**Hand-over after the visit: toy planetary rover kit**

The customer makes a construction toy and runs its own production lines and toolroom. It wants a snap-together planetary rover for children from 6, with an astronaut. The rover has six wheels, solar panels, folding solar wings, a dish, an antenna, a drill and an arm with a claw. All of it is for pushing and posing by hand: no motor, no battery. They plan 100,000 kits a year and would rather run a few shapes often than many shapes once.

**It must fit their system.** Holes lie on a 12.7 mm grid and layers are 6.35 mm. Each hole is 4.2 mm across, with a recess 5.0 mm wide and 1.0 mm deep at both faces.

**Play**
- A child builds it without tools, pressing home one joint at a time with no more than 40 N, and can take it apart again.
- The claw takes things up to 35 mm across. The stretched arm holds 5 g and stays where it is put.
- Pushed straight over an 8 mm thick book, the rover keeps all six wheels down.
- A child may lean on it from above with 50 N.

**Shop display**
- Built up, the rover stands in a bay 310 mm long, 165 mm wide and 145 mm high. Staff may leave the arm stretched forward.
- It must keep its pose for a year on the shelf.
- The astronaut is at most 55 mm to the top of his helmet.

**Limits**
- At most 130 g with the astronaut, for postage.
- Indoor use. EN 71-1 and ASTM F963 apply.
- Works cost of 3.50 euros a kit at most, without the box. They said that this matters more to them than extra functions.

How the pieces are made, and by whom, is open.

## Design

### What the play asks of the joints

The stretched arm sets the holding torque. From shoulder to claw pads it reaches 101.6 + 12.7 + 50.8 + 12.7 + 24.2 = 202 mm. I allow 8 g for forearm and claw, and 6 g for upper arm and elbow. The shoulder must then hold 0.05 N × 202 + 0.08 × 165 + 0.06 × 60 ≈ 27 N mm. The elbow needs about 10 N mm.

A year on the shelf matters as much, because a sprung plastic peg relaxes. I count on half its first grip.

For the rocker shaft the 50 N lean is worst over the rear pivots, with 25 N a side, or all 50 N on one if the child leans there. For the axle pins it is worst over the front wheels, where one pin carries all of a side's load. The book sets how far the wheels must move.

### Six wheels on a book, and a shoulder that stays up

| Choice | Option | At the brief's limits | Result |
|---|---|---|---|
| Wheels | All six legs fixed | Middle pair on 8 mm: the front or rear pair hangs about 8 × 99.4 / 50 = 16 mm up | Loses |
| | Rockers on both sides, linked across the chassis | Also follows a single raised front wheel, but adds a linkage and its tools | Loses on cost |
| | Front legs fixed, middle and rear wheel on one rocker a side | Needs about 12° | Chosen |
| Shoulder | One gripping peg | 28 N mm new, 14 relaxed, against 27 | Loses |
| | Screw and nut | Holds, but needs a tool | Loses |
| | Crank pin, gripping both rails through rubber washers | About 100 N mm new, 50 relaxed | Chosen |

Two eight-hole rails stand 12.8 mm apart, with the arm between them. Outside each lies a chassis side, then the front and rear legs, then the middle leg. The axles lie at 0, 50.8 and 99.4 mm.

Each middle leg is pinned to its rear leg, and the pair rocks on one shaft across the rover. It turns 18° one way, until the middle leg meets a pin in the front leg. It turns 25° the other way, until a spur meets the cross beam. At the first stop the rear axle is still 11.5 mm behind the shaft, and at the second the middle axle is 20 mm ahead of it, so the rover's weight sets the rocker down again.

### The shaft under a leaning child

The wheels stand on the floor about 18.3 mm beyond the chassis side. A 4 mm shaft has a section modulus of 6.28 mm³, so it sees 25 × 18.3 / 6.28 ≈ 73 MPa. That is too much for ABS or acetal. Glass-filled PA6 carries it, but not the whole lean on one side: that makes 146 MPa, and moist PA6-GF30 takes only about 110. Drawn steel takes over 300, so its cost can't be spared. Soft collars keep the rockers on.

### Two pegs for one hole

The hole is given, so the peg does the work.

- **Plain peg:** a 4.1 mm shank with a 1.4 mm slot and a 4.8 mm bead. It locates, and pulls out at about 12 N.
- **Gripping peg:** its bead stays sprung 0.2 mm against the hole's 45° lead-in and draws the other piece onto two lands. With about 7 N a prong I estimate 28 N mm, and 14 once relaxed. The elbow needs 10.

Beads have ramps, not square ledges, so that the kit comes apart.

### Arm, claw and mast inside the bay

With the arm stretched forward the rover is 299 mm long. One more hole in the nine-hole upper arm would make it 312 mm and miss the bay.

The jaws mesh through toothed sectors of 12.7 mm pitch diameter, so one finger moves both. They open to 44 mm. A jaw's peg resists about 28 / 25.7 = 1.1 N at the pad. Holding 5 g by friction needs about 0.1 N.

An antenna 10 mm longer would end 146 mm above the floor when upright, 1 mm too high for the bay. It would also make the rover about 5 mm too long with the claw opened wide, rolled and tipped so that one jaw points ahead. This one ends at 136 mm when upright. In the display pose the dish looks up 44° and the antenna leans back with it, which brings the top to 122 mm.

### Panels that look like cells

A glossy blue film lies in a recess 0.5 mm deep, so its edge is below the rim. The plate behind it is 1 mm thick. Wings lift and fold on gripping pegs.

### An astronaut too small for screws

His torso is 9 to 11 mm wide. Two halves close round the stems of head and shoulders and the pelvis's tab, and are welded ultrasonically. The helmet is PVC, so that its neck stays free when the ABS is welded.

### Materials and tools for 100,000 kits

The cost limit decides here: no metal but the rocker shaft, and shared shapes. One pin serves in 22 places, one two-hole connector in four, one leg in four.

| Pieces | Material | Process | What it asks of the shape |
|---|---|---|---|
| Beams, legs, chassis sides | ABS | Injection moulding | Parted at mid-thickness, pocketed from both faces to a 1.1 mm web |
| Panel and wing frames, dish, drill, torso, visor | ABS | Injection moulding | Draft; slides for the drill's window |
| Pins, connectors, saddle, deck, mast foot, knuckles, brackets, knob, pelvis, figure's arms | Acetal | Injection moulding | Pegs lie in the parting, slots along the draw |
| Wheels, figure's legs, shoulder caps | PP | Injection moulding | Wheel parted on its middle rib, tread pockets open to both sides |
| Jaws, antenna | PA6 | Injection moulding | Gated away from the teeth; at the foot |
| Rocker shaft | Steel | Cutting from drawn rod | Chamfered ends |
| Shaft collars | TPE | Injection moulding | Parted round the middle |
| Helmet | PVC | Injection moulding | Cored through the face |
| Friction washers | NBR | Die cutting | Flat |
| Labels | PET | Die cutting | Flat |

Acetal pegs turn in ABS holes without sticking. Only steel rod, sheet, film, resin and glue are bought. There are no cables.

### Building it, and taking it apart

1. The factory fits the labels and builds the astronaut.
2. Saddle and deck go into the left rail, then the shoulder with its arm, then the right rail.
3. Chassis sides follow with their panel brackets, then the shaft, legs, collars and wheels.
4. The cross beam comes next, then wings and front panels.
5. Forearm, wrist, drill and claw are added, and the mast with dish and antenna last.

The right rail closes on several pegs, so the child must press them home one after another.

### Against the brief

- **Grid and holes:** met for beams. On the front of most connectors the recess opens into a wider pocket. Wheel hubs, knob and the panels' single eyes have the 4.2 mm bore without the recess. I have to ask the customer whether both exceptions may stay. Beams are 12 mm wide and 6.25 mm thick, so neighbours clear.
- **Bay:** met with mast, dish and wings in the display pose: 272 mm long, 148 mm wide and 122 mm high. With arm and claw straight forward it is 299 mm long, and about 308 mm if the claw is also opened wide, rolled and tipped so that one jaw points ahead. If someone sets the antenna upright, it is 136 mm high.
- **Mass:** estimated at 120 g, 7.5 of it the steel shaft, against 130; to be weighed.
- **Astronaut:** met, 49 mm.
- **Claw opening:** met, 44 mm.
- **8 mm book:** met, with about 12° needed of 18° and 25°. If only one side meets an obstacle, a wheel can lift. That is the price of leaving out the cross link.
- **5 g, and a year's pose:** missed at the elbow if its beam is moulded thin, otherwise to be tested. Relaxed, the sums leave 50 against 27 N mm at the shoulder and 14 against 10 at the elbow. In a beam that is moulded thin, though, the elbow starts at 14 and relaxes to about 7, which is too little. Either the beams' thickness must be held closer, or the peg must fill the bore more tightly.
- **50 N lean:** missed on one side, and over the front wheels even in the middle; otherwise to be tested. The steel shaft holds all 50 N on one side, but the split axle pins are too weak for it. The rear one then carries 32 N at 9.6 mm from its leg. Beside its slot the section modulus is 3.3 mm³, so it sees about 93 MPa, and acetal yields at about 65. Each front one takes 25 N when the child leans in the middle above them: 25 × 9.6 / 3.3 ≈ 73 MPa, and twice that on one side. The axle pins have to be worked out for these loads, and so do the pins that hold the front legs.
- **40 N press:** to be tested; I estimate 34 N a peg.
- **Taking apart:** missed for a small child, otherwise to be tested. Gripping pegs may need about 43 N, which is hard for small hands. Their bead must be lower; tests must show how much, as the elbow still needs its 10 N mm.
- **EN 71-1, ASTM F963:** to be tested. The antenna ends in a 4 mm ball and the drill's tip is rounded.
- **3.50 euros:** not costed. Material, machine time, factory work and tools still have to be added up for 100,000 kits a year.

One more weak spot: a wing forced against its stop should come off its pins, but its knuckle may yield first, from about 10 N at the tip. The knuckle must become stronger, or the pins let go sooner.

The model that follows has neither the lower bead nor stronger axle pins. I won't release it until both are settled, and with them the front legs' pins, the elbow's grip, the knuckle and the cost.

design.py (build123d, millimetres) builds the pieces and their assembly, and ends with product, the parts list, where each made piece names the folder of its shop programs. Its other words: bodies: what moves as one, the first standing still; joins: how the copies of a body hold; joints: a tree, each at 0 in the pose drawn; stops: copies that meet at the end of a range; couples: gears, screws, belts and cables; rolls: how it runs on the floor; order: each copy with the way it comes from, and how far; show: about six seconds of the product at work; along: threaded on before the wire is fixed; carries: the load of its use; yearly: how many are made in a year; spec: the ratings, loads, sizes and flows of such a product; drives: what moves each axis; tools: tool points with their payload. Part 1 of 2:

FILE: design.py
"""Snap-together planetary rover kit with its astronaut. It is pushed and posed by hand, and has no motor, cell or wire."""
import math
from functools import cache

from build123d import *


# The construction system
PITCH = 12.7
LAYER = PITCH / 2
PLAY = 0.05  # each face stands this far inside its layer
THICK = LAYER - 2 * PLAY
WIDTH = 12.0
CORNER_R = 5.3
NOTCH_W, NOTCH_DEPTH = 2.4, 0.7
RIM, RIB, WEB = 1.0, 1.0, 1.1
BEAM_RIM = 1.1
BOSS_D = 6.8
DRAFT, CORE_DRAFT = 1.0, 0.6
POCKET_CORNER_R, POCKET_FLOOR_R = 0.4, 0.3
HOLE_D = 4.2
RECESS_D, RECESS_DEPTH = 5.0, 1.0  # takes a peg's collar or bead
LEAD_IN = (RECESS_D - HOLE_D) / 2
BORE_END = LAYER - PLAY - RECESS_DEPTH - LEAD_IN  # from the face between two layers
SLIP = 0.15  # between mouldings that only locate each other

# Split pegs. A plain one pulls out with about 12 N
COLLAR_D, SHANK_D, TIP_CHAMFER = 4.8, 4.1, 0.3
CATCH, CATCH_ANGLE, NOSE_ANGLE, CREST_W = 0.3, 25, 30, 0.1
SLOT_W, SLOT_DEPTH = 1.4, 5.7
PEG_ROOT = 0.3  # how far a peg reaches back into its piece
COLLAR_FLAT = 1.95  # from the pin's axis: the gate's stub stands on it, clear of the holes' recesses

# Gripping pegs keep a pose. The bead stays sprung against the hole's far lead-in, with 7 N a prong, and draws the other piece onto two lands.
# They turn with about 28 N mm, and half that once the acetal has relaxed; the stretched elbow with 5 g asks for 10
GRIP_CATCH, PRELOAD = 0.45, 0.2  # the bead as moulded: its height over the bore (0.3 once sprung), and how far its ramp stands into the lead-in
GRIP_NOSE_FALL = 0.35  # the nose curves down from the crest, flattest where the prong is bent most, so that a child can press it home
GRIP_SLOT_ROOT_W, GRIP_SLOT_TIP_W, GRIP_SLOT_DEPTH = 1.0, 1.3, 5.2  # as moulded: in a hole the tips stand 0.9 apart
JOURNAL_D, JOURNAL_AT, JOURNAL_W = 4.3, 3.2, 1.0  # as moulded. Sprung, it just fills the bore and steadies the peg; in a beam that is moulded thin, it still grips with 14 N mm
LAND_OUTLINE = [(2.6, -2.8), (5.0, -2.8), (5.7, -1.2), (5.7, 0), (3.7, 2.8), (2.6, 2.8)]  # beside the peg, across and along the draw
WASHER_D, WASHER_T = 11.0, 0.5  # the shoulder's
ARM_SHIFT = WASHER_T - 2 * PLAY  # the left washer keeps the arm 0.5 clear of the rail and of the panel's bracket

# Connectors
FLANGE_T, FLANGE_R = 2.0, 5.0
RING_D, POCKET_DEPTH = 6.2, 2.6
V_W, V_DEPTH = 2.6, 1.2
BACK_CHAMFER = 0.4  # leads a passing beam off the plate's edge
SADDLE_FOOT_H, SADDLE_TOE_X = 4.8, 11.0

# Wheels
WHEEL_D, WHEEL_W = 31.8, 17.0
RING_RIB_W, RING_RIB_H, RING_RIB_R, CROWN, SHOULDER_R = 1.8, 0.35, 0.3, 0.25, 1.0
TREADS, TREAD_W, TREAD_DEPTH = 16, 3.1, 1.2
TYRE_BORE_D = 27.2
HUB_D, HUB_L = 7.0, 12.0
SPOKES, SPOKE_T, SPOKE_H = 4, 1.0, 5.0
AXLE_D, END_PLAY = HOLE_D - 0.25, 0.4
AXLE_FLANGE_D, AXLE_FLANGE_T = 7.8, 0.9

# Chassis: stations are counted in pitches from the front leg's knee
LEG_ANGLE = 45
LEG_DROP = 2 * PITCH * math.sin(math.radians(LEG_ANGLE))
ROW_Z = WHEEL_D / 2 + LEG_DROP
SHOULDER_STATION, MAST_STATION = 4, 8
SADDLE_STATION = 6  # puts the cross beam over the rockers' knees, so that their legs swing clear of it
RAIL_STATION, RAIL_HOLES, MIDDLE_KNEE, REAR_KNEE = 2, 8, 4, 5
ROCKER_STATION = REAR_KNEE
STOP_STATION = 2  # a pin stands out of the front leg's last hole, and stops the rocker as its middle wheel rises
SPUR_OUTLINE = [(-3.0, WIDTH / 2, 2.0), (1.8, WIDTH / 2, CORNER_R), (14.0, 1.4, 2.0), (3.5, -WIDTH / 2, CORNER_R), (-3.0, -WIDTH / 2, 2.0)]  # the rocker's stop: x, y, corner radius about the shaft
SPUR_RIB_ANGLE = 18  # a rib runs from the boss to where the spur lands
SHAFT_D, SHAFT_L, SHAFT_CHAMFER = 4.0, 6 * PITCH, 0.5  # the rockers' shaft
SHAFT_COLLAR_D, SHAFT_COLLAR_L, SHAFT_COLLAR_BORE = 8.5, 6.0, 3.8
SIDE_PIN_STATIONS, SIDE_HOLES = (2, 3), 6
HORN_W = 8.4
PANEL_LEAN = 30
HORN_LOW = (-PITCH, 1.5 * PITCH)  # from station 0
HORN_HIGH = (HORN_LOW[0] + PITCH * math.sin(math.radians(PANEL_LEAN)), HORN_LOW[1] + PITCH * math.cos(math.radians(PANEL_LEAN)))
HORN_WING = (PITCH, 2.5 * PITCH)

# Solar panels: outlines are (x, y, corner radius) about a hole of the strip
STRIP_W, STRIP_POCKET_W, EYE_D = 7.0, 4.0, 6.8
RIM_TOP, LABEL_SEAT, PLATE_BACK, SKIRT_EDGE = -0.4, -0.9, -1.9, -2.8  # from the strip's face
RIM_EDGE_R, STRIP_EDGE_R = 0.8, 0.4
STRIP_RING_D, STRIP_RING_H = 6.6, 0.2  # a ring stands round each hole of the strip
LABEL_T, LABEL_GAP = 0.2, 0.3
PANEL_HOLES = (-PITCH, 0, PITCH)
PANEL_EYE = (1.5 * PITCH, -PITCH / 2)
PANEL_OUTLINE = [(-3.2, -15.0, 3.0), (3.8, -19.5, 4.0), (22.9, -9.0, 3.2), (15.4, 40.3, 3.0), (4.2, 43.8, 4.0), (-3.2, 39.8, 3.0)]
PANEL_RIM = 2.8
WING_HOLES = tuple(PITCH * k for k in range(-1, 6))
WING_EYE = (3.5 * PITCH, 65.0)
WING_OUTLINE = [(-3.2, -20.0, 3.0), (3.0, -24.0, 3.0), (30.0, -4.8, 3.0), (48.7, 68.0, 3.0), (12.0, 73.0, 4.0), (-3.2, 64.0, 3.0)]
WING_RIM = 2.4

# Claw: the jaw's outline is (outward, forward) from its pivot
MODULE, TEETH, PRESSURE_ANGLE, BACKLASH = 0.4, 32, 20, 0.15
FIRST_TOOTH, SECTOR_TEETH = -7, 10  # counted from the line between the pivots
JAW_T = 5.0
JAW_OUTLINE = [(-2.5, -5.8), (2.5, -5.8), (6.2, -2.2), (6.2, 6.3), (12.0, 18.0), (10.9, 24.0), (7.6, 23.4), (7.9, 14.0), (0.3, 7.9)]
JAW_TIP, JAW_PAD = (8.6, 24.2), (5.3, 3.8)
JAW_BEND_R, JAW_PAD_EDGE_R = 2.5, 0.7
HEEL_R, HEEL_ANGLE = 6.9, 223  # the two heels meet when the claw is wide open
KNOB_D, KNOB_L, KNOB_BORE_DEPTH = 8.0, 6.2, 5.0

# Drill
DRILL_LIFT = 1.2  # the neck of its pin
DRILL_BAND_D, DRILL_BAND_H = 7.8, 1.2
DRILL_COLLAR_D, DRILL_COLLAR_TOP, FLUTES, FLUTE_D = 8.4, 4.2, 22, 0.6
DRILL_CONE_D, DRILL_TIP_D, DRILL_H = 7.9, 3.2, 17.2
DRILL_LEAD, DRILL_STEP, DRILL_TURNS = 3.1, 0.45, 3
DRILL_WINDOW_W, DRILL_WINDOW_H = 4.0, 1.5
DRILL_CATCH = BORE_END - PLAY  # the window's sill, on which the pin's bead catches
DRILL_CORE_D, DRILL_CORE_TOP = 1.6, 12.5

# Dish and antenna
DISH_D, DISH_H, DISH_R, DISH_T, DISH_BACK = 39.2, 21.0, 60.0, 2.4, 3.0
DISH_CORNER_R, DISH_BORDER, DISH_RECESS = 2.0, 1.5, 0.3
DIAMOND_L, DIAMOND_W, DIAMOND_TIP_W, DIAMOND_TOP, DIAMOND_FALL = 20.2, 10.0, 4.2, 9.2, 0.8
DISH_BORE_D, DIAMOND_EDGE_R = 6.6, 0.6
DISH_HUB_D, DISH_POCKET, DISH_POCKET_X, DISH_POCKET_TOP = 7.2, (3.8, 2.4), 6.7, 7.0
ANTENNA_L, ANTENNA_ROOT_D, ANTENNA_TOP_D, ANTENNA_BALL_D = 43.6, 2.9, 2.5, 4.0  # short enough to stand upright in the shop's bay
ANTENNA_FOOT_D, ANTENNA_FOOT_H = 6.0, 1.2

# Astronaut: heights on the body count from the hips' axis, on the legs from the floor
HIP_Z, HIP_X, HIP_R, HIP_FACE = 23.0, 4.85, 3.15, 2.3
THIGH_ROWS = [(HIP_Z, HIP_X, 0, 3.1, 3.1), (18.0, 5.5, 0, 2.9, 3.0), (11.5, 6.5, 0, 2.45, 2.6), (6.0, 7.8, 0.9, 1.9, 1.9), (3.0, 8.0, 1.1, 1.8, 1.8)]  # z, x, y, half width, half depth
THIGH_POCKET = (15.0, 10.5, 2.2, 6.8)  # z, length, width, floor
FOOT_X, FOOT_H, FOOT_TAPER = 8.0, 5.0, 4
BOOT_H, BOOT_EDGE_R, SOLE_EDGE_R, CUFF_D, CUFF_EDGE_R = 3.8, 1.4, 0.5, 5.9, 0.3  # a round toe cap, under a cuff round the hole
FOOT_HOLE_Y, FOOT_HOLE_D = -2.6, 3.6
TOE_Y, TOE_D, HEEL_Y, HEEL_D = -3.2, 6.8, 3.9, 4.2  # the heel is long enough to stand on a 10 degree slope
HEEL_POCKET = (2.3, 3.8, 2.0, 2.6)  # y, length, width, depth
HIP_BORE_D, HIP_GROOVE_D, STUD_BEAD_AT, STUD_L = 3.0, 3.4, 3.2, 3.9  # the hip's split stud and its socket
SLIT_W = 1.0  # lets the hip's stud spring in, and its socket open
GRIP, RIDGE_ANGLE = 0.2, 30  # the ridges on studs and stems stand so much wider than their seats
PELVIS_W, PELVIS_DEPTH, CROTCH_R, WAIST_Z = 10.2, 6.0, 3.5, 4.0
TORSO_ROWS = [(WAIST_Z + 0.1, 10.2, 6.2), (5.5, 11.1, 7.0), (7.0, 11.1, 7.2), (8.2, 9.4, 7.4), (13.8, 9.4, 7.4), (15.0, 9.2, 6.0)]  # z, width, depth
TORSO_CORNER_R = 2.4
CHEST_PLATES, CHEST_PLATE_H = [(0.5, 12.0, 3.4, 3.0), (0, 9.1, 5.0, 1.8)], 0.25  # x, z, width, height
TORSO_ROOM = (6.8, 8.2, 2.1)  # width, height, depth in each half
TORSO_ROOM_Z, POST_D, POST_STUD_D = 9.6, 3.2, 1.4
DIRECTOR_W, DIRECTOR_H, DIRECTOR_RUNS = 0.5, 0.3, [(5.6, 9.6), (13.2, 14.2)]  # the ridges that melt into the ultrasonic weld: from z, to z
SHOULDER_Z, SHOULDER_X = 11.5, 4.7
STEM_D, STEM_HEAD_D, STEM_HEAD_T = 2.6, 3.8, 0.9  # the mushroom stems that the torso's halves close on
CAP_ROWS = [(SHOULDER_X + 0.1, 0.3, 3.0), (5.7, 0.3, 3.1), (5.9, 0.2, 3.6), (10.8, 0.7, 2.2), (11.8, 0.7, 1.2)]  # x, rise, half height
CAP_CREST_W, CAP_CREST_H = 2.4, 0.25
ARM_BALL_X, ARM_BALL_D, ARM_NECK_D, ARM_SOCKET_LEAN, ARM_SOCKET_LIP, ARM_SOCKET_FLARE = 8.4, 3.4, 2.1, 45, 0.75, 1.3
ARM_BALL_TIGHT = 0.1  # the ball is so much larger than its seat
ARM_BALL_FLAT = 1.0  # from the ball's centre: the gate's stub stands on it, clear of the seat
CAP_SLIT_W, CAP_SLIT_X, CAP_SLIT_TOP = 1.4, CAP_ROWS[1][0], 1.0  # parts the socket into two cheeks
ARM_ROWS = [(0, -3.0, 3.1), (0, -5.8, 3.6), (-0.2, -8.8, 3.6), (-1.1, -11.0, 3.1), (-2.2, -13.6, 2.8)]  # x, z, diameter, from the ball
HAND_AT, HAND_D, HAND_BORE_D, HAND_GAP, HAND_T, HAND_TURN = (-3.4, -16.3), 7.2, 3.8, 3.2, 2.9, 26
HELMET_Z, HELMET_D, FACE_Y = 20.0, 11.8, -2.9
VISOR_W, VISOR_H, VISOR_BULGE, VISOR_RISE = 10.1, 8.8, 3.2, 0.5
HELMET_ROOM, VISOR_SPIGOT = (7.4, 5.8), 1.6

# Pose, in degrees; the arm's links are measured up from straight ahead
UPPER_ARM_HOLES, FOREARM_HOLES, MAST_HOLES = 9, 5, 4
UPPER_ARM_RISE, LINK_RISE, FOREARM_RISE, WRIST_RISE, CLAW_ROLL = 38, -25, -29.5, 8, 2.5
DRILL_TURN = 15
MAST_LEAN, DISH_RISE = 12, 44
WING_LIFT, WING_FOLD = 0.5, {1: 13, -1: 6}
ASTRONAUT_AT, BODY_LEAN, HEAD_TURN = (62.0, -25.0), 9, 6
ARM_SPREAD, ARM_TWIST = {1: 50, -1: 42}, {1: 115, -1: 0}


def polar(radius, degrees):
    return radius * math.cos(math.radians(degrees)), radius * math.sin(math.radians(degrees))


def row(count, start=(0, 0), degrees=0):
    """Hole centres on the grid, along a straight run."""
    return [(start[0] + polar(PITCH * k, degrees)[0], start[1] + polar(PITCH * k, degrees)[1]) for k in range(count)]


def between(a, b):
    """The place half way from a to b, with its x along them."""
    return Location(((a[0] + b[0]) / 2, (a[1] + b[1]) / 2), math.degrees(math.atan2(b[1] - a[1], b[0] - a[0])))


def turned(half_section, axis):
    """A solid of revolution about X or Z, from (along, radius) corners."""
    with BuildPart() as solid:
        with BuildSketch(Plane.XY if axis == Axis.X else Plane.ZX):
            with BuildLine():
                Polyline((half_section[0][0], 0), *half_section, (half_section[-1][0], 0), close=True)
            make_face()
        revolve(axis=axis)
    return solid.part


def slot(length, width):
    with BuildSketch() as shape:
        SlotOverall(length, width)
    return shape.sketch


def drafted(sketch, start, end, angle=DRAFT):
    """A sketch of the XY plane drawn from z = start to z = end, narrowing on its way by the mould's draft."""
    way = math.copysign(1, end - start)
    solids = []
    for face in sketch.faces():
        with BuildPart() as solid:
            extrude(Plane.XY.offset(start) * face, amount=abs(end - start), dir=(0, 0, way))
            draft(solid.faces().filter_by(lambda f: abs(f.normal_at().Z) < 0.5), Plane((0, 0, start), z_dir=(0, 0, way)), angle)
        solids += solid.solids()
    return Part(solids)


def pocket_cores(sketch, mouth, floor):
    """What the mould's cores take out from z = mouth to z = floor, with draft and round inside corners."""
    cores = []
    for face in sketch.faces():
        with BuildSketch() as rounded:
            add(face)
            offset(amount=-POCKET_CORNER_R, kind=Kind.INTERSECTION)
            offset(amount=POCKET_CORNER_R)
        for solid in drafted(rounded.sketch, mouth, floor, CORE_DRAFT).solids():
            with BuildPart() as core:
                add(solid)
                fillet(core.edges().group_by(Axis.Z)[0 if floor < mouth else -1], POCKET_FLOOR_R)
            cores += core.solids()
    return Part(cores)


@cache
def system_hole():
    """The system's hole about its middle: a bore with a recess and a 45 degree lead-in at each end."""
    floor = THICK / 2 - RECESS_DEPTH
    half = [(floor - LEAD_IN, HOLE_D / 2), (floor, RECESS_D / 2), (LAYER / 2, RECESS_D / 2)]
    return turned([(-z, r) for z, r in reversed(half)] + half, Axis.Z)


def slope_run(rise, degrees):
    return rise / math.tan(math.radians(degrees))


def crescents(crown, radius):
    """A swelling on the back of both prongs, from the (x, y) corners of its crown.
    It is round about an axis beside the peg's, so that all of it clears the bore when the prong springs in."""
    beside = max(y for _, y in crown) - radius
    with BuildPart() as pair:
        with Locations((0, beside, 0), (0, -beside, 0)):
            add(turned([(x, y - beside) for x, y in crown], Axis.X))
    return pair.part


def bead(catch, tip, radius):
    """Its ramp lies on the bore's edge at x = catch; its nose leads it in."""
    crown = HOLE_D / 2 + CATCH
    crest = catch + slope_run(CATCH, CATCH_ANGLE)
    nose = (tip - crest - CREST_W) * math.tan(math.radians(NOSE_ANGLE))
    return crescents([(crest - slope_run(crown - radius, CATCH_ANGLE), radius), (crest, crown), (crest + CREST_W, crown), (tip, crown - nose)], radius)


def prong_gap(tip, depth, root_w, tip_w):
    """The slot runs along Z, the way the mould opens."""
    root = tip - depth + root_w / 2
    with BuildPart() as gap:
        with BuildSketch():
            with BuildLine():
                Polyline((root, -root_w / 2), (tip, -tip_w / 2), (tip, tip_w / 2), (root, root_w / 2))
                ThreePointArc((root, root_w / 2), (tip - depth, 0), (root, -root_w / 2))
            make_face()
        extrude(amount=COLLAR_D, both=True)
    return gap.part


def shank(root, tip):
    """Along X, from the (x, radius) corners of its root to a chamfered tip."""
    radius = root[-1][1]
    return turned([*root, (tip - TIP_CHAMFER, radius), (tip, radius - TIP_CHAMFER)], Axis.X)


def split_end(root, catch, tip):
    """A shank that ends in two prongs with a bead."""
    with BuildPart() as end:
        add(shank(root, tip))
        add(bead(catch, tip, root[-1][1] - PLAY))
        add(prong_gap(tip, SLOT_DEPTH, SLOT_W, SLOT_W), mode=Mode.SUBTRACT)
    return end.part


def collar(seat):
    """The corners of a peg's root, which reaches to x = seat in the recess."""
    return [(-PEG_ROOT, COLLAR_D / 2), (seat, COLLAR_D / 2), (seat + (COLLAR_D - SHANK_D) / 2, SHANK_D / 2)]


@cache
def peg():
    """The system's snap peg along X, from the face between two layers."""
    return split_end(collar(PLAY + RECESS_DEPTH), BORE_END, LAYER - PLAY)


def grip_bead(catch, tip):
    """Its ramp is the hole's own cone, moved outward on each prong by the preload, so that it bears with its whole face."""
    crown, crest = HOLE_D / 2 + GRIP_CATCH, catch + GRIP_CATCH - PRELOAD
    radius = SHANK_D / 2 - PLAY
    with BuildPart() as nose:
        with BuildSketch():
            with BuildLine():
                Polyline((tip, radius - GRIP_NOSE_FALL), (tip, 0), (catch - RIM, 0), (catch - RIM, radius), (crest + CREST_W, radius))
                TangentArc((crest + CREST_W, radius), (tip, radius - GRIP_NOSE_FALL), tangent=(1, 0))
            make_face()
        revolve(axis=Axis.X)
    with BuildPart() as noses:
        with GridLocations(0, 2 * (crown - radius), 1, 2):
            add(nose.part)
    with BuildPart() as pair:
        with Locations((0, PRELOAD, 0), (0, -PRELOAD, 0)):
            add(turned([(catch - LEAD_IN, HOLE_D / 2 - LEAD_IN), (catch + LEAD_IN, RECESS_D / 2), (tip, RECESS_D / 2)], Axis.X))
        add(noses.part, mode=Mode.INTERSECT)
    return pair.part


def journal(at):
    """A broad band that fills the bore, left standing only on the backs of the prongs."""
    foot, crest = SHANK_D / 2 - PLAY, JOURNAL_D / 2
    with BuildPart() as pair:
        add(turned([(at - LEAD_IN, foot), (at, crest), (at + JOURNAL_W, crest), (at + JOURNAL_W + LEAD_IN, foot)], Axis.X))
        add(crescents([(at - RIM, crest + PLAY / 2), (at + JOURNAL_W + RIM, crest + PLAY / 2)], foot), mode=Mode.INTERSECT)
    return pair.part


@cache
def grip_peg(passes=0.0):
    """The gripping peg along X, from the face between two layers; passes: the thickness of what it clamps on its way to its hole."""
    tip = passes + LAYER - PLAY
    with BuildPart() as grip:
        add(shank(collar(PLAY), tip))
        add(journal(passes + JOURNAL_AT))
        add(grip_bead(passes + BORE_END, tip))
        add(prong_gap(tip, GRIP_SLOT_DEPTH, GRIP_SLOT_ROOT_W, GRIP_SLOT_TIP_W), mode=Mode.SUBTRACT)
        with BuildSketch(Plane.YZ.offset(-PEG_ROOT)):
            Polygon(*LAND_OUTLINE, align=None)
            mirror(about=Plane.YZ)
        extrude(amount=PEG_ROOT + PLAY, dir=(1, 0, 0))
    return grip.part


def make_pin():
    with BuildPart() as pin:
        with PolarLocations(0, 2):
            add(peg())
        with Locations((0, 0, COLLAR_FLAT)):
            Box(LAYER, COLLAR_D, RIM, align=(Align.CENTER, Align.CENTER, Align.MIN), mode=Mode.SUBTRACT)
    return pin.part


def make_shoulder_pin():
    """A crank beside the upper arm, about the chassis' middle, with its Y along the arm. One peg passes through the arm's end hole into the left rail,
    one stands in the right rail, and one turns with the arm in its next hole. Each rail is drawn onto a rubber washer:
    about 100 N mm, and half that once the acetal has relaxed; the stretched arm with 5 g asks for 27."""
    left, right = ARM_SHIFT, LAYER - WASHER_T
    middle, width = (left + right) / 2, right - left - 2 * PLAY
    with BuildSketch() as outline:
        with Locations((middle, PITCH / 2)):
            Rectangle(width, PITCH + WIDTH)
    with BuildSketch() as pockets:
        with Locations((middle, PITCH / 2)):
            Rectangle(width - 3 * RIM, PITCH + WIDTH - 2 * BEAM_RIM)
        with Locations((middle, 0), (middle, PITCH)):
            Rectangle(width, FLANGE_T, mode=Mode.SUBTRACT)
    with BuildPart() as pin:
        add(drafted(outline.sketch, 0, THICK / 2))
        add(pocket_cores(pockets.sketch, THICK / 2, WEB / 2), mode=Mode.SUBTRACT)
        mirror(about=Plane.XY)
        with Locations((right, 0, 0)):
            add(grip_peg(WASHER_T))
        with Locations(Location((left, 0), 180)):
            add(grip_peg(THICK + WASHER_T))
        with Locations(Location((left, PITCH), 180)):
            add(grip_peg())
    return pin.part


def make_friction_washer():
    with BuildPart() as washer:
        with BuildSketch():
            Circle(WASHER_D / 2)
            Circle(COLLAR_D / 2, mode=Mode.SUBTRACT)
        extrude(amount=WASHER_T)
    return washer.part


def make_rocker_shaft():
    """Runs through rails, chassis sides and all four rocker legs. It is of steel: a child who leans on one side with 50 N bends it with 146 MPa."""
    with BuildPart() as shaft:
        Cylinder(SHAFT_D / 2, SHAFT_L, rotation=(0, 90, 0))
        chamfer(shaft.edges().filter_by(GeomType.CIRCLE), SHAFT_CHAMFER)
    return shaft.part


def make_shaft_collar():
    """Soft; it is pushed onto the shaft by hand, and keeps the rocker on."""
    bore, radius, half = SHAFT_COLLAR_BORE / 2, SHAFT_COLLAR_D / 2, SHAFT_COLLAR_L / 2
    with BuildPart() as ring:
        with BuildSketch(Plane.XZ) as wall:
            Polygon((bore, -half), (radius - PLAY, -half), (radius, 0), (radius - PLAY, half), (bore, half), align=None)
            chamfer(wall.vertices().filter_by(lambda v: abs(v.Y) > RIM), LEAD_IN)
        revolve(axis=Axis.Z)
    return ring.part


def make_drill_pin():
    with BuildPart() as pin:
        add(peg(), rotation=(0, 0, 180))
        with Locations((DRILL_LIFT / 2, 0, 0)):
            Cylinder(COLLAR_D / 2, DRILL_LIFT, rotation=(0, 90, 0))
        with Locations((DRILL_LIFT, 0, 0)):
            add(peg())
    return pin.part


def make_axle_pin():
    with BuildPart() as axle:
        hub_end = AXLE_FLANGE_T + HUB_L + END_PLAY
        flange = [(0, COLLAR_D / 2), (PLAY, AXLE_FLANGE_D / 2), (AXLE_FLANGE_T - PLAY, AXLE_FLANGE_D / 2), (AXLE_FLANGE_T, AXLE_D / 2)]
        add(split_end(flange, hub_end - LEAD_IN, hub_end + RECESS_DEPTH))
        add(peg(), rotation=(0, 0, 180))
    return axle.part


# ---------------------------------------------------------------- beams


def notches(runs, edge):
    """A V in both edges between each two holes."""
    with BuildSketch() as vees:
        with Locations(*[between(a, b) for run in runs for a, b in zip(run, run[1:])]):
            with Locations((0, edge), (0, -edge)):
                Polygon((-NOTCH_W / 2, 0), (0, -NOTCH_DEPTH), (NOTCH_W / 2, 0), (0, NOTCH_DEPTH))
    return vees.sketch


def beam_outline(runs, inset=0.0):
    """Straight runs of holes, with round corners and notched edges. Two runs start from one round knee."""
    width = WIDTH - 2 * inset
    with BuildSketch() as outline:
        for run in runs:
            length = math.dist(run[0], run[-1])
            with Locations(between(run[0], run[-1])):
                if len(runs) == 1:
                    RectangleRounded(length + width, width, CORNER_R - inset)
                else:
                    SlotCenterToCenter(length, width)
                    with Locations((length / 2, 0)):
                        RectangleRounded(width, width, CORNER_R - inset)
        add(notches(runs, WIDTH / 2 - inset), mode=Mode.SUBTRACT)
    return outline.sketch


def beam_pockets(runs, braced=False):
    """What is cored out of each face: all inside the rim but the bosses, the spine and, on a braced beam, the diagonal ribs."""
    with BuildSketch() as pockets:
        add(beam_outline(runs, BEAM_RIM))
        for run in runs:
            with Locations(between(run[0], run[-1])):
                Rectangle(math.dist(run[0], run[-1]), RIB, mode=Mode.SUBTRACT)
            with Locations(*run):
                Circle(BOSS_D / 2, mode=Mode.SUBTRACT)
                for degrees in (45, -45) if braced else ():
                    Rectangle(WIDTH + 2 * RIM, RIB, rotation=degrees, mode=Mode.SUBTRACT)
    return pockets.sketch


def beam_part(outline, pockets, holes):
    cores = pocket_cores(pockets, THICK / 2, WEB / 2)
    with BuildPart() as beam:
        add(drafted(outline, 0, THICK / 2))
        mirror(about=Plane.XY)
        with Locations(*holes):
            add(system_hole(), mode=Mode.SUBTRACT)
        add([cores, cores.mirror(Plane.XY)], mode=Mode.SUBTRACT)
    return beam.part


def straight_beam(holes, braced=False):
    runs = [row(holes)]
    return beam_part(beam_outline(runs), beam_pockets(runs, braced=braced), runs[0])


def make_long_beam():
    """The two chassis rails."""
    return straight_beam(RAIL_HOLES)


def make_upper_arm():
    return straight_beam(UPPER_ARM_HOLES)


def make_short_beam():
    """The forearm, and the cross beam under the wings."""
    return straight_beam(FOREARM_HOLES, braced=True)


def make_mast():
    return straight_beam(MAST_HOLES)


def angle_beam(top_holes, spur=None):
    """About its knee: the top runs along x, the shin down to the axle. spur: an outline that lengthens the top's end, about its last hole."""
    runs = [row(top_holes), row(3, degrees=180 + LEG_ANGLE)]
    with BuildSketch() as outline:
        add(beam_outline(runs))
        if spur:
            with Locations(runs[0][-1]):
                add(rounded_outline(spur))
    with BuildSketch() as pockets:
        add(beam_pockets(runs))
        Rectangle(RIB, 2 * WIDTH, rotation=LEG_ANGLE / 2, mode=Mode.SUBTRACT)  # a rib across the knee
        if spur:
            with Locations(runs[0][-1]):
                add(rounded_outline(spur, BEAM_RIM))
                Circle(BOSS_D / 2, mode=Mode.SUBTRACT)
                with PolarLocations(PITCH / 2, 1, SPUR_RIB_ANGLE):
                    Rectangle(PITCH, RIB, mode=Mode.SUBTRACT)
    return beam_part(outline.sketch, pockets.sketch, [*runs[0], *runs[1][1:]])


def make_leg():
    """Front and rear; the rear one rocks on its knee."""
    return angle_beam(3)


def make_middle_leg():
    """Its top is one hole shorter, to clear the rear wheel. The spur at its end meets the cross beam before the middle wheel can fold under the shaft"""
    return angle_beam(2, SPUR_OUTLINE)


def horn_strip(width):
    path = [(0, 0), HORN_LOW, HORN_HIGH, HORN_WING]
    with BuildSketch() as strip:
        for a, b in zip(path, path[1:]):
            with Locations(between(a, b)):
                SlotCenterToCenter(math.dist(a, b), width)
    return strip.sketch


def make_chassis_side():
    """A beam whose horn carries a front panel and a wing."""
    runs, horn_holes = [row(SIDE_HOLES)], [HORN_LOW, HORN_HIGH, HORN_WING]
    with BuildSketch() as outline:
        add(beam_outline(runs))
        add(horn_strip(HORN_W))
    with BuildSketch() as pockets:
        add(horn_strip(HORN_W - 4 * RIM))
        add(beam_outline(runs), mode=Mode.SUBTRACT)
        with Locations(*horn_holes):
            Circle(BOSS_D / 2, mode=Mode.SUBTRACT)
        add(beam_pockets(runs))
    return beam_part(outline.sketch, pockets.sketch, runs[0] + horn_holes)


# ---------------------------------------------------------------- connectors


def connector_outline(columns, rows, pegged, margin, inset):
    """A plate of holes. Its pegged sides (0, 90 or 180 degrees) stand margin inside the grid, its free ones inset inside a beam's edge."""
    reach = {side: ((columns, rows)[side // 90 % 2] * PITCH / 2 - (margin if side in pegged else (PITCH - WIDTH) / 2 + inset)) for side in (0, 90, 180, 270)}
    corners = {(0, 90): (reach[0], reach[90]), (90, 180): (-reach[180], reach[90]), (180, 270): (-reach[180], -reach[270]), (270, 0): (reach[0], -reach[270])}
    with BuildSketch() as outline:
        with BuildLine():
            Polyline(*corners.values(), close=True)
        make_face()
        for sides, corner in corners.items():
            if not set(sides) & set(pegged):
                fillet(outline.vertices().sort_by_distance(corner)[0], CORNER_R - inset)
        for side in set(reach) - set(pegged):
            count = (rows, columns)[side // 90 % 2]
            for k in range(1, count):
                with Locations(Rot(0, 0, side) * Pos(reach[side], (k - count / 2) * PITCH)):
                    Polygon((-V_DEPTH, 0), (0, -V_W / 2), (V_DEPTH, 0), (0, V_W / 2), mode=Mode.SUBTRACT)
    return outline.sketch


def flange(count):
    """The lip that carries count pegs, above the plate's face; its outer face looks along X."""
    half = count * PITCH / 2 - (PITCH - WIDTH) / 2
    centres = [((k - (count - 1) / 2) * PITCH, 0) for k in range(count)]
    with BuildPart() as lip:
        with BuildSketch():
            with Locations((-PLAY - FLANGE_T / 2, 0)):
                Rectangle(FLANGE_T, 2 * half)
        extrude(amount=FLANGE_R, taper=DRAFT)
        with BuildSketch(Plane.YZ) as lobes:
            with BuildLine():
                crest = [(-half, 0), *[p for x, _ in centres for p in ((x - FLANGE_R / 2, FLANGE_R), (x + FLANGE_R / 2, FLANGE_R), (x + LAYER, FLANGE_R - V_DEPTH))][:-1], (half, 0)]
                Polyline(*crest, close=True)
            make_face()
            fillet(lobes.vertices().filter_by(lambda v: v.Y > 0), FLANGE_R / 2)
        extrude(amount=-2 * FLANGE_T, mode=Mode.INTERSECT)
    return lip.part


def cored_plate(outline, pockets, holes):
    """A connector's plate from z = 0 down, pocketed from both faces. The bosses are sunk rings in front, and flush behind, where a peg's lands bear."""
    depth = THICK + PLAY
    with BuildPart() as plate:
        add(drafted(outline, 0, -depth))
        chamfer(plate.edges().group_by(Axis.Z)[0], BACK_CHAMFER)
        add(pocket_cores(pockets, 0, -POCKET_DEPTH), mode=Mode.SUBTRACT)
        add(pocket_cores(pockets, -depth, POCKET_DEPTH - depth), mode=Mode.SUBTRACT)
        with Locations(*[(x, y, -LAYER / 2) for x, y in holes]):
            Cylinder(RING_D / 2, THICK - 2 * RECESS_DEPTH)
            Cylinder(BOSS_D / 2, THICK / 2, align=(Align.CENTER, Align.CENTER, Align.MAX))
            add(system_hole(), mode=Mode.SUBTRACT)
    return plate.part


def connector(columns, rows, pegged, grips=True):
    """An offset connector: the pegs lie in the plane of the plate's front face, on flanges."""
    holes = [((i - (columns - 1) / 2) * PITCH, (k - (rows - 1) / 2) * PITCH) for i in range(columns) for k in range(rows)]
    with BuildPart() as piece:
        add(cored_plate(connector_outline(columns, rows, pegged, PLAY, 0), connector_outline(columns, rows, pegged, PLAY + FLANGE_T, RIM), holes))
        for side in pegged:
            deep, wide = (rows, columns) if side == 90 else (columns, rows)
            with Locations(Rot(0, 0, side) * Pos(deep * PITCH / 2, 0)):
                add(flange(wide))
                with GridLocations(0, PITCH, 1, wide):
                    add(grip_peg() if grips else peg())
    return piece.part


def flat_connector(pegged):
    """One hole, with pegs in the plate's middle plane."""
    with BuildPart() as piece:
        add(drafted(connector_outline(1, 1, pegged, PLAY, 0), 0, THICK / 2))
        with BuildSketch(Plane.XY.offset(THICK / 2 - POCKET_DEPTH)):
            add(connector_outline(1, 1, pegged, PLAY + FLANGE_T, RIM))
            Circle(BOSS_D / 2, mode=Mode.SUBTRACT)
        extrude(amount=POCKET_DEPTH, mode=Mode.SUBTRACT)
        mirror(about=Plane.XY)
        add(system_hole(), mode=Mode.SUBTRACT)
        with Locations(*[Rot(0, 0, side) * Pos(LAYER, 0) for side in pegged]):
            add(grip_peg())
    return piece.part


def make_offset_connector():
    """Elbow link, claw carrier and front panel brackets."""
    return connector(1, 2, (0,))


def make_corner_connector():
    """Wrist and mast head."""
    return connector(1, 1, (0, 90))


def make_wing_bracket():
    return connector(3, 1, (0,))


def make_deck():
    return connector(1, 2, (0, 180), grips=False)


def make_mast_foot():
    return flat_connector((0, 90))


def make_wing_knuckle():
    return flat_connector((0,))


def make_saddle():
    """Stands between the rails and carries the cross beam. Its bar and toes embrace the rails, so that it can't tip."""
    gap, top, bar = WIDTH / 2 + SLIP, PITCH + WIDTH / 2, PITCH + WIDTH / 2
    half = [(SADDLE_TOE_X, -gap - SADDLE_FOOT_H), (SADDLE_TOE_X, -gap), (LAYER - PLAY, -gap), (LAYER - PLAY, gap), (bar, gap), (bar, top)]
    with BuildSketch() as outline:
        with BuildLine():
            Polyline(*half, *[(-x, y) for x, y in reversed(half)], close=True)
        make_face()
        fillet(outline.vertices().group_by(Axis.Y)[-1], CORNER_R)
    with BuildSketch() as pockets:
        with Locations((0, (gap + top) / 2)):
            RectangleRounded(2 * (bar - RIM), top - gap - 2 * RIM, CORNER_R - RIM)
            with GridLocations(2 * (LAYER - PLAY) - FLANGE_T, 0, 2, 1):  # two ribs carry the stem's walls on through the bar, which takes the thrust of the arm's stop
                Rectangle(RIB, top - gap, mode=Mode.SUBTRACT)
        with Locations((0, RIM / 2)):
            Rectangle(2 * (LAYER - PLAY - FLANGE_T), 2 * gap + RIM)
        with Locations((0, -gap - SADDLE_FOOT_H / 2)):
            Rectangle(2 * (SADDLE_TOE_X - RIM), SADDLE_FOOT_H - 2 * BEAM_RIM)
    with BuildPart() as saddle:
        add(cored_plate(outline.sketch, pockets.sketch, [(0, 0), *row(3, (-PITCH, PITCH))]))
        with PolarLocations(LAYER, 2):
            add(flange(1))
            add(peg())
    return saddle.part


# ---------------------------------------------------------------- wheel


def make_wheel():
    radius, side, rib = WHEEL_D / 2, WHEEL_W / 2, RING_RIB_W / 2
    lean, tyre_lean = math.tan(math.radians(DRAFT)), math.tan(math.radians(CORE_DRAFT))
    with BuildPart() as wheel:
        with BuildSketch(Plane.XZ) as tyre:
            with BuildLine():
                Polyline((0, 0), (radius, 0), (radius, rib), (radius - RING_RIB_H, rib), (radius - RING_RIB_H - CROWN, side), (TYRE_BORE_D / 2 + side * tyre_lean, side), (TYRE_BORE_D / 2, WEB / 2), (0, WEB / 2), close=True)
            make_face()
            fillet(tyre.vertices().group_by(Axis.Y)[-1].sort_by(Axis.X)[-1], SHOULDER_R)
            fillet(tyre.vertices().sort_by_distance((radius, rib))[0], RING_RIB_R)
            fillet(tyre.vertices().sort_by_distance((TYRE_BORE_D / 2, WEB / 2))[0], POCKET_FLOOR_R)
        revolve(axis=Axis.Z)
        with BuildSketch(Plane.XY.offset(rib)):
            with PolarLocations(radius, TREADS):
                Rectangle(2 * TREAD_DEPTH, TREAD_W)
        extrude(amount=side, taper=-2 * DRAFT, mode=Mode.SUBTRACT)
        with BuildSketch():
            with PolarLocations((TYRE_BORE_D + HUB_D) / 4, SPOKES):
                Rectangle((TYRE_BORE_D - HUB_D) / 2 + RIM, SPOKE_T)
        extrude(amount=SPOKE_H / 2, taper=DRAFT / 2)
        mirror(about=Plane.XY)
        add(turned([(-side, HUB_D / 2 - side * lean), (0, HUB_D / 2), (HUB_L - side, HUB_D / 2 - (HUB_L - side) * lean)], Axis.Z))
        add(turned([(-side, RECESS_D / 2), (LEAD_IN - side, HOLE_D / 2), (HUB_L - side - LEAD_IN, HOLE_D / 2), (HUB_L - side, RECESS_D / 2)], Axis.Z), mode=Mode.SUBTRACT)
    return wheel.part


# ---------------------------------------------------------------- solar panels


def rounded_outline(corners, inset=0.0):
    with BuildSketch() as outline:
        with BuildLine():
            Polyline(*[c[:2] for c in corners], close=True)
        make_face()
        if inset:
            offset(amount=-inset, kind=Kind.INTERSECTION)
        sharp = list(outline.vertices())
        for x, y, radius in corners:
            corner = min(sharp, key=lambda v: math.dist((v.X, v.Y), (x, y)))
            fillet(outline.vertices().sort_by_distance(corner)[0], max(radius - inset, 0.5))
    return outline.sketch


def hole_strip(holes, grow=0.0):
    with BuildSketch() as strip:
        with Locations(between((0, holes[0]), (0, holes[-1]))):
            SlotCenterToCenter(holes[-1] - holes[0], STRIP_W + 2 * grow)
    return strip.sketch


def solar_frame(corners, rim, holes, eye):
    """A thin plate with a raised rim round the label's seat, a skirt behind, a strip of holes and one eye."""
    with BuildSketch() as pockets:
        with Locations(between((0, holes[0]), (0, holes[-1]))):
            Rectangle(holes[-1] - holes[0], STRIP_POCKET_W)
        with Locations(*[(0, y) for y in holes]):
            Circle(BOSS_D / 2, mode=Mode.SUBTRACT)
    with BuildPart() as strip:
        add(drafted(hole_strip(holes), SKIRT_EDGE, -STRIP_RING_H))
        fillet(strip.edges().group_by(Axis.Z)[-1], STRIP_EDGE_R)
        with Locations(*[(0, y, SKIRT_EDGE / 2) for y in holes]):
            Cylinder(STRIP_RING_D / 2, -SKIRT_EDGE)
    with BuildPart() as eye_ring:
        with Locations((*eye, SKIRT_EDGE / 2)):
            Cylinder(EYE_D / 2, -SKIRT_EDGE)
        fillet(eye_ring.edges().group_by(Axis.Z)[-1], STRIP_EDGE_R)
    with BuildPart() as frame:
        add(drafted(rounded_outline(corners), SKIRT_EDGE, RIM_TOP))
        fillet(frame.edges().group_by(Axis.Z)[-1], RIM_EDGE_R)
        extrude(Plane.XY.offset(LABEL_SEAT) * rounded_outline(corners, rim), amount=-LABEL_SEAT, dir=(0, 0, 1), mode=Mode.SUBTRACT)
        add(drafted(rounded_outline(corners, RIM), SKIRT_EDGE, PLATE_BACK), mode=Mode.SUBTRACT)
        add(strip.part)
        add(drafted(hole_strip(holes), SKIRT_EDGE, -THICK))
        add(drafted(pockets.sketch, 0, -POCKET_DEPTH), mode=Mode.SUBTRACT)
        add(drafted(pockets.sketch, -THICK, POCKET_DEPTH - THICK), mode=Mode.SUBTRACT)
        with Locations(*[(0, y, -THICK / 2) for y in holes]):
            add(system_hole(), mode=Mode.SUBTRACT)
        add(eye_ring.part)
        with Locations((*eye, SKIRT_EDGE / 2)):
            Cylinder(HOLE_D / 2, -SKIRT_EDGE, mode=Mode.SUBTRACT)
    return frame.part


def solar_label(corners, rim, holes, eye):
    """Self-adhesive film, which lies in the frame's recess."""
    with BuildPart() as label:
        with BuildSketch():
            add(rounded_outline(corners, rim + LABEL_GAP))
            add(hole_strip(holes, LABEL_GAP), mode=Mode.SUBTRACT)
            with Locations(eye):
                Circle(EYE_D / 2 + LABEL_GAP, mode=Mode.SUBTRACT)
        extrude(amount=LABEL_T)
    return label.part


def mirrored(part):
    with BuildPart() as other_hand:
        add(part)
        mirror(about=Plane.YZ, mode=Mode.REPLACE)
    return other_hand.part


@cache
def make_right_panel():
    return solar_frame(PANEL_OUTLINE, PANEL_RIM, PANEL_HOLES, PANEL_EYE)


def make_left_panel():
    return mirrored(make_right_panel())


@cache
def make_right_wing():
    return solar_frame(WING_OUTLINE, WING_RIM, WING_HOLES, WING_EYE)


def make_left_wing():
    return mirrored(make_right_wing())


def make_right_panel_label():
    return solar_label(PANEL_OUTLINE, PANEL_RIM, PANEL_HOLES, PANEL_EYE)


def make_left_panel_label():
    return mirrored(make_right_panel_label())


def make_right_wing_label():
    return solar_label(WING_OUTLINE, WING_RIM, WING_HOLES, WING_EYE)


def make_left_wing_label():
    return mirrored(make_right_wing_label())


# ---------------------------------------------------------------- claw and drill


def jaw_outline():
    """A finger with an involute sector at its root. Turned over, it is the other jaw."""
    pressure, step = math.radians(PRESSURE_ANGLE), 360 / TEETH
    base, tip, root = MODULE * TEETH / 2 * math.cos(pressure), LAYER + MODULE, LAYER - 1.25 * MODULE
    involute = lambda radius: math.tan(a := math.acos(min(base / radius, 1))) - a
    half_tooth = lambda radius: step / 4 + math.degrees(involute(LAYER) - involute(radius) - BACKLASH / 4 / LAYER)
    with BuildSketch() as outline:
        with BuildLine():
            corner = JAW_OUTLINE[-1]
            for k in range(FIRST_TOOTH, FIRST_TOOTH + SECTOR_TEETH):
                middle = 180 + k * step
                up, down = ([polar(r, middle + way * half_tooth(r)) for r in (root, LAYER, tip)] for way in (-1, 1))
                Line(corner, up[0])
                ThreePointArc(*up)
                Line(up[2], down[2])
                ThreePointArc(*reversed(down))
                corner = down[0]
            Polyline(corner, polar(root, HEEL_ANGLE - step / 4), polar(HEEL_R, HEEL_ANGLE), *JAW_OUTLINE)
        make_face()
        fillet([outline.vertices().sort_by_distance(JAW_OUTLINE[k])[0] for k in (3, 4, 7)], JAW_BEND_R)
    return outline.sketch


def make_jaw():
    sector_start = 180 + (FIRST_TOOTH - 1 / 4) * 360 / TEETH
    with BuildSketch() as pocket:  # its wall follows the teeth's roots
        with BuildLine():
            Polyline(*JAW_OUTLINE[:5], *JAW_OUTLINE[7:], *[polar(LAYER - 1.25 * MODULE, a) for a in (sector_start, 120, 150, 180, 210)], close=True)
        make_face()
        offset(amount=-RIM, kind=Kind.INTERSECTION)
        Circle(BOSS_D / 2, mode=Mode.SUBTRACT)
    with BuildPart() as pad:
        add(drafted(slot(*JAW_PAD), 0, THICK / 2))
        fillet(pad.edges().group_by(Axis.Z)[-1], JAW_PAD_EDGE_R)
    with BuildPart() as jaw:
        extrude(jaw_outline(), amount=JAW_T / 2, dir=(0, 0, 1))
        add(drafted(pocket.sketch, JAW_T / 2, WEB / 2 + PEG_ROOT), mode=Mode.SUBTRACT)
        Cylinder(BOSS_D / 2, THICK / 2, align=(Align.CENTER, Align.CENTER, Align.MIN))
        with Locations(JAW_TIP):
            add(pad.part)
        mirror(about=Plane.XY)
        add(system_hole(), mode=Mode.SUBTRACT)
    return jaw.part


def make_knob():
    with BuildPart() as knob:
        with BuildSketch(Plane.YZ):
            Circle(KNOB_D / 2)
            Circle(HOLE_D / 2, mode=Mode.SUBTRACT)
        extrude(amount=-KNOB_L)
        fillet(knob.edges().filter_by(GeomType.CIRCLE), PEG_ROOT)
        with BuildSketch(Plane.YZ):
            Circle(COLLAR_D / 2 + PEG_ROOT)
        extrude(amount=KNOB_BORE_DEPTH - KNOB_L)
        add(peg())
    return knob.part


def drill_bore():
    return turned([(0, RECESS_D / 2), (RECESS_DEPTH, RECESS_D / 2), (THICK - DRILL_CATCH, HOLE_D / 2), (DRILL_CATCH + DRILL_WINDOW_H, HOLE_D / 2), (DRILL_CORE_TOP, DRILL_CORE_D / 2)], Axis.Z)


def make_drill():
    """A fluted collar under a conical screw. It snaps over a pin, whose bead catches in the cross window."""
    slope = (DRILL_CONE_D - DRILL_TIP_D) / 2 / (DRILL_H - DRILL_COLLAR_TOP - LAYER / 2)
    cone_foot = DRILL_COLLAR_TOP + LAYER / 2
    with BuildPart() as drill:
        add(turned([(0, DRILL_BAND_D / 2), (DRILL_BAND_H, DRILL_BAND_D / 2), (DRILL_BAND_H, DRILL_COLLAR_D / 2), (DRILL_COLLAR_TOP, DRILL_COLLAR_D / 2),
                    (DRILL_COLLAR_TOP, DRILL_CONE_D / 2), (cone_foot, DRILL_CONE_D / 2 - PLAY), (DRILL_H, DRILL_TIP_D / 2)], Axis.Z))
        fillet(drill.edges().group_by(Axis.Z)[-1], DRILL_TIP_D / 2.5)
        with BuildSketch(Plane.XY.offset(DRILL_BAND_H)):
            with PolarLocations(DRILL_COLLAR_D / 2 + FLUTE_D / 6, FLUTES, 180 / FLUTES):
                Circle(FLUTE_D / 2)
        extrude(amount=DRILL_COLLAR_TOP - DRILL_BAND_H, mode=Mode.SUBTRACT)
        for half_turn in range(2 * DRILL_TURNS + 1):
            add(screw_step(half_turn, cone_foot - DRILL_LEAD / 4, slope, cone_foot), mode=Mode.SUBTRACT)
        add(drill_bore(), mode=Mode.SUBTRACT)
        with Locations((0, 0, DRILL_CATCH + DRILL_WINDOW_H / 2)):
            Box(DRILL_WINDOW_W, 2 * DRILL_COLLAR_D, DRILL_WINDOW_H, mode=Mode.SUBTRACT)
    return drill.part


def screw_step(half_turn, start, slope, cone_foot):
    """Half a turn of the step that winds up the drill's cone."""
    sections = []
    for k in range(7):
        turns = (half_turn + k / 6) / 2
        z = start + DRILL_LEAD * turns
        radius = DRILL_CONE_D / 2 - slope * (z - cone_foot)
        run = 0.8 * DRILL_LEAD
        with BuildSketch(Plane.XZ.rotated((0, 0, 360 * turns))) as section:
            Polygon((radius - DRILL_STEP, z), (radius + DRILL_STEP, z), (radius + DRILL_STEP, z + run), (radius - slope * run + PLAY, z + run), align=None)
        sections.append(section.sketch.face())
    return Solid.make_loft([s.outer_wire() for s in sections])


# ---------------------------------------------------------------- dish and antenna


def dish_outline(inset=0.0):
    with BuildSketch() as outline:
        Circle(DISH_D / 2 - inset)
        Rectangle(DISH_D, DISH_H - 2 * inset, mode=Mode.INTERSECT)
        fillet(outline.vertices().filter_by(lambda v: abs(v.Y) > RIM), DISH_CORNER_R - inset)
    return outline.sketch


def dish_hollow(floor):
    """The ball that gives the dish its curve, resting on z = floor."""
    with BuildPart() as hollow:
        with Locations((0, 0, floor + DISH_R)):
            Sphere(DISH_R, rotation=(0, -90, 0))
    return hollow.part

def make_dish():
    face = DISH_BACK + DISH_T
    with BuildPart() as recess:
        extrude(dish_outline(DISH_BORDER), amount=2 * DIAMOND_TOP, dir=(0, 0, 1))
        add(dish_hollow(face - DISH_RECESS), mode=Mode.INTERSECT)
    with BuildSketch() as rhomb:
        x, y = DIAMOND_L / 2, DIAMOND_TIP_W / 2
        Polygon((-x, -y), (0, -DIAMOND_W / 2), (x, -y), (x, y), (0, DIAMOND_W / 2), (-x, y))
        fillet(rhomb.vertices().filter_by(lambda v: abs(v.X) < RIM), DIAMOND_W / 2)
        fillet(rhomb.vertices().filter_by(lambda v: abs(v.X) > x - RIM), 1.5 * RIM)
    with BuildPart() as diamond:
        add(drafted(rhomb.sketch, face - 2 * DISH_RECESS, DIAMOND_TOP, 2 * DRAFT))
        with BuildSketch(Plane.XZ):
            Polygon((DIAMOND_W / 2, DIAMOND_TOP), (DIAMOND_L / 2, DIAMOND_TOP - DIAMOND_FALL), (DIAMOND_L / 2, DIAMOND_TOP), align=None)
            mirror(about=Plane.YZ)
        extrude(amount=DIAMOND_W, both=True, mode=Mode.SUBTRACT)
        crown = diamond.edges().filter_by(lambda e: e.bounding_box().min.Z > DIAMOND_TOP - 2 * DIAMOND_FALL)
        fillet(crown.filter_by(lambda e: e.bounding_box().min.Y * e.bounding_box().max.Y > 0 or abs(e.center().X) > x - RIM), DIAMOND_EDGE_R)
    with BuildPart() as dish:
        add(drafted(dish_outline(), DISH_BACK, 2 * DIAMOND_TOP))
        add(dish_hollow(DISH_BACK), mode=Mode.INTERSECT)
        add(dish_hollow(face), mode=Mode.SUBTRACT)
        fillet(dish.faces().sort_by(Axis.Z).filter_by(lambda f: f.area > DISH_D * DISH_H / 2)[-1].outer_wire().edges(), RIM / 2)
        add(recess.part, mode=Mode.SUBTRACT)
        add(diamond.part)
        add(turned([(0, DISH_HUB_D / 2), (DISH_BACK + RIM, DISH_HUB_D / 2 + 2 * PLAY)], Axis.Z))
        with PolarLocations(DISH_POCKET_X, 2):
            add(drafted(slot(*DISH_POCKET), 0, DISH_POCKET_TOP), mode=Mode.SUBTRACT)
        with Locations((0, 0, THICK / 2)):
            add(system_hole(), mode=Mode.SUBTRACT)
        with Locations((0, 0, DIAMOND_TOP)):
            Hole(DISH_BORE_D / 2, DIAMOND_TOP - THICK)
    return dish.part


def make_antenna():
    with BuildPart() as antenna:
        add(turned([(-ANTENNA_L, ANTENNA_TOP_D / 2), (-3 * ANTENNA_FOOT_H, ANTENNA_ROOT_D / 2), (-ANTENNA_FOOT_H, ANTENNA_FOOT_D / 2), (0, ANTENNA_FOOT_D / 2)], Axis.X))
        with Locations((-ANTENNA_L, 0, 0)):
            Sphere(ANTENNA_BALL_D / 2)
        add(peg())
    return antenna.part


# ---------------------------------------------------------------- astronaut


def ridge_crown(at, crest, foot):
    """The corners of a sharp ridge that rises from foot to crest."""
    run = slope_run(crest - foot, RIDGE_ANGLE)
    return [(at - run, foot), (at, crest), (at + run, foot)]


def stem(length):
    """A mushroom stem along X, whose head lies behind a wall of that thickness. The torso's halves crush its ring as they close."""
    head = length + STEM_HEAD_T
    ring = ridge_crown(length / 2, (STEM_D + SLIP + GRIP) / 2, STEM_D / 2)
    return turned([(-2 * PEG_ROOT, STEM_D / 2), *ring, (length, STEM_D / 2), (length, STEM_HEAD_D / 2), (head, STEM_HEAD_D / 2 - PLAY)], Axis.X)


def sole():
    splay = math.degrees(math.asin((TOE_D - HEEL_D) / 2 / (HEEL_Y - TOE_Y)))
    on = lambda y, d, degrees: (FOOT_X + polar(d / 2, degrees)[0], y + polar(d / 2, degrees)[1])
    with BuildSketch() as outline:
        with BuildLine():
            toe = ThreePointArc(*[on(TOE_Y, TOE_D, a) for a in (180 - splay, 270, splay)])
            heel = ThreePointArc(*[on(HEEL_Y, HEEL_D, a) for a in (splay, 90, 180 - splay)])
            Line(toe @ 1, heel @ 0)
            Line(heel @ 1, toe @ 0)
        make_face()
    return outline.sketch


def foot_cores():
    """The hole through the toe, and the pocket under the heel."""
    y, length, width, depth = HEEL_POCKET
    with BuildPart() as cores:
        with Locations((0, FOOT_HOLE_Y, 0)):
            add(turned([(0, FOOT_HOLE_D / 2 + PLAY), (FOOT_H + RIM, FOOT_HOLE_D / 2 - PLAY)], Axis.Z))
        with Locations(Pos(0, y, 0) * Rot(0, 0, 90)):
            add(drafted(slot(length, width), 0, depth))
    return cores.part


def make_right_leg():
    with BuildPart() as leg:
        for z, x, y, half_width, half_depth in THIGH_ROWS:
            with BuildSketch(Plane.XY.offset(z)):
                with Locations((x, y)):
                    Ellipse(half_width, half_depth)
        loft()
        with Locations((HIP_X, 0, HIP_Z)):
            Sphere(HIP_R)
        with BuildPart() as boot:
            add(drafted(sole(), 0, BOOT_H, FOOT_TAPER))
            fillet(boot.edges().group_by(Axis.Z)[-1], BOOT_EDGE_R)
            fillet(boot.edges().group_by(Axis.Z)[0], SOLE_EDGE_R)
            with Locations((FOOT_X, FOOT_HOLE_Y, FOOT_H)):
                Cylinder(CUFF_D / 2, FOOT_H - RIM, align=(Align.CENTER, Align.CENTER, Align.MAX))
            fillet(boot.edges().group_by(Axis.Z)[-1], CUFF_EDGE_R)
        with Locations((FOOT_X, 0, 0)):
            add(foot_cores(), mode=Mode.SUBTRACT)
        with Locations((HIP_FACE - RIM, 0, HIP_Z)):
            Box(2 * RIM, 2 * HIP_R, 2 * HIP_R, mode=Mode.SUBTRACT)
        with Locations((HIP_FACE, 0, HIP_Z)):
            add(turned([(-RIM, HIP_BORE_D / 2), *ridge_crown(STUD_BEAD_AT, HIP_GROOVE_D / 2, HIP_BORE_D / 2), (STUD_L + SLIP, HIP_BORE_D / 2)], Axis.X), mode=Mode.SUBTRACT)
            Box(2 * STUD_L, SLIT_W, HIP_R + RIM, align=(Align.CENTER, Align.CENTER, Align.MAX), mode=Mode.SUBTRACT)
        z, length, width, floor = THIGH_POCKET
        with Locations(Pos(0, 0, z) * Rot(0, 90, 0)):
            add(drafted(slot(length, width), 0, floor), mode=Mode.SUBTRACT)
    return leg.part


def make_left_leg():
    return mirrored(make_right_leg())


def make_pelvis():
    radius = HIP_BORE_D / 2 - PLAY
    with BuildPart() as stud:  # its bead catches in the leg's groove, and presses on it
        add(turned([(-RIM, radius), (STUD_L - TIP_CHAMFER, radius), (STUD_L, radius - TIP_CHAMFER)], Axis.X))
        with Locations(Rot(90, 0, 0)):
            add(crescents(ridge_crown(STUD_BEAD_AT, (HIP_GROOVE_D + GRIP) / 2, radius - PLAY), radius - PLAY))
        with BuildSketch(Plane.XZ):
            with Locations((STUD_L, 0)):
                SlotOverall(2 * STUD_L, SLIT_W)
        extrude(amount=HIP_BORE_D, both=True, mode=Mode.SUBTRACT)
    with BuildPart() as pelvis:
        with BuildSketch(Plane.XY.offset(WAIST_Z)):
            Ellipse(PELVIS_W / 2, PELVIS_DEPTH / 2)
        extrude(amount=-WAIST_Z)
        with BuildPart() as crotch:
            Sphere(CROTCH_R)
            scale(by=(1, PELVIS_DEPTH / 2 / CROTCH_R - PLAY / 2, 1))
        with BuildSketch(Plane.XZ):
            with GridLocations(2 * HIP_X, 0, 2, 1):
                Circle(HIP_R + 4 * PLAY)
                Rectangle(2 * (HIP_R + 4 * PLAY), 2 * CROTCH_R, align=(Align.CENTER, Align.MAX))
        extrude(amount=PELVIS_DEPTH, both=True, mode=Mode.SUBTRACT)
        with PolarLocations(HIP_FACE, 2):
            add(stud.part)
        with BuildSketch(Plane.XZ):  # the tab that the torso closes on
            with Locations((0, WAIST_Z)):
                Rectangle(STEM_D, 2 * RIM + 2 * STEM_HEAD_T)
            with Locations((0, TORSO_ROOM_Z - TORSO_ROOM[1] / 2 + PLAY)):
                Rectangle(STEM_HEAD_D + RIM, STEM_HEAD_T, align=(Align.CENTER, Align.MIN))
        extrude(amount=STEM_D / 2, both=True)
    return pelvis.part


def torso_half():
    """The back half; the parting is the plane y = 0."""
    width, height, depth = TORSO_ROOM
    with BuildSketch() as room:
        RectangleRounded(width, height, RIM / 2)
    with BuildPart() as half:
        for z, across, deep in TORSO_ROWS:
            with BuildSketch(Plane.XY.offset(z)):
                RectangleRounded(across, deep, TORSO_CORNER_R)
        loft(ruled=True)
        split(bisect_by=Plane.ZX)
        with Locations(Pos(0, 0, TORSO_ROOM_Z) * Rot(-90, 0, 0)):
            add(drafted(room.sketch, 0, depth), mode=Mode.SUBTRACT)
        bore = (STEM_D + SLIP) / 2
        with Locations((0, 0, TORSO_ROOM_Z + height / 2)):
            Cylinder(bore, height, mode=Mode.SUBTRACT)
        with Locations((0, 0, TORSO_ROOM_Z - height / 2)):
            Box(STEM_D + SLIP, STEM_D + SLIP, height, mode=Mode.SUBTRACT)
        with Locations((0, 0, SHOULDER_Z)):
            Cylinder(bore, 2 * width, rotation=(0, 90, 0), mode=Mode.SUBTRACT)
        with BuildSketch(Plane.XZ):
            with Locations((0, TORSO_ROOM_Z - RIM)):
                Circle(POST_D / 2)
        extrude(amount=-depth - PEG_ROOT)
    return half.part


def make_torso_back():
    with BuildPart() as back:
        add(torso_half())
        with BuildSketch(Plane.XZ):
            with Locations((0, TORSO_ROOM_Z - RIM)):
                Circle(POST_STUD_D / 2)
        extrude(amount=-TORSO_ROOM[2], mode=Mode.SUBTRACT)
    return back.part


def make_torso_front():
    with BuildPart() as front:
        add(torso_half(), rotation=(0, 0, 180))
        with BuildSketch(Plane.XZ):
            with Locations((0, TORSO_ROOM_Z - RIM)):
                Circle((POST_STUD_D - SLIP) / 2)
        extrude(amount=PEG_ROOT * 2 - TORSO_ROOM[2])
        _, across, deep = TORSO_ROWS[-2]
        for low, high in DIRECTOR_RUNS:
            with BuildSketch(Plane.XY.offset(low)):
                with GridLocations((across + TORSO_ROOM[0]) / 2, 0, 2, 1):
                    Polygon((-DIRECTOR_W / 2, 0), (DIRECTOR_W / 2, 0), (0, DIRECTOR_H), align=None)
            extrude(amount=high - low)
        with BuildSketch(Plane.XZ.offset(deep / 2 - RIM / 2)):
            for x, z, width, height in CHEST_PLATES:
                with Locations((x, z)):
                    RectangleRounded(width, height, PEG_ROOT)
        extrude(amount=RIM / 2 + CHEST_PLATE_H)
    return front.part
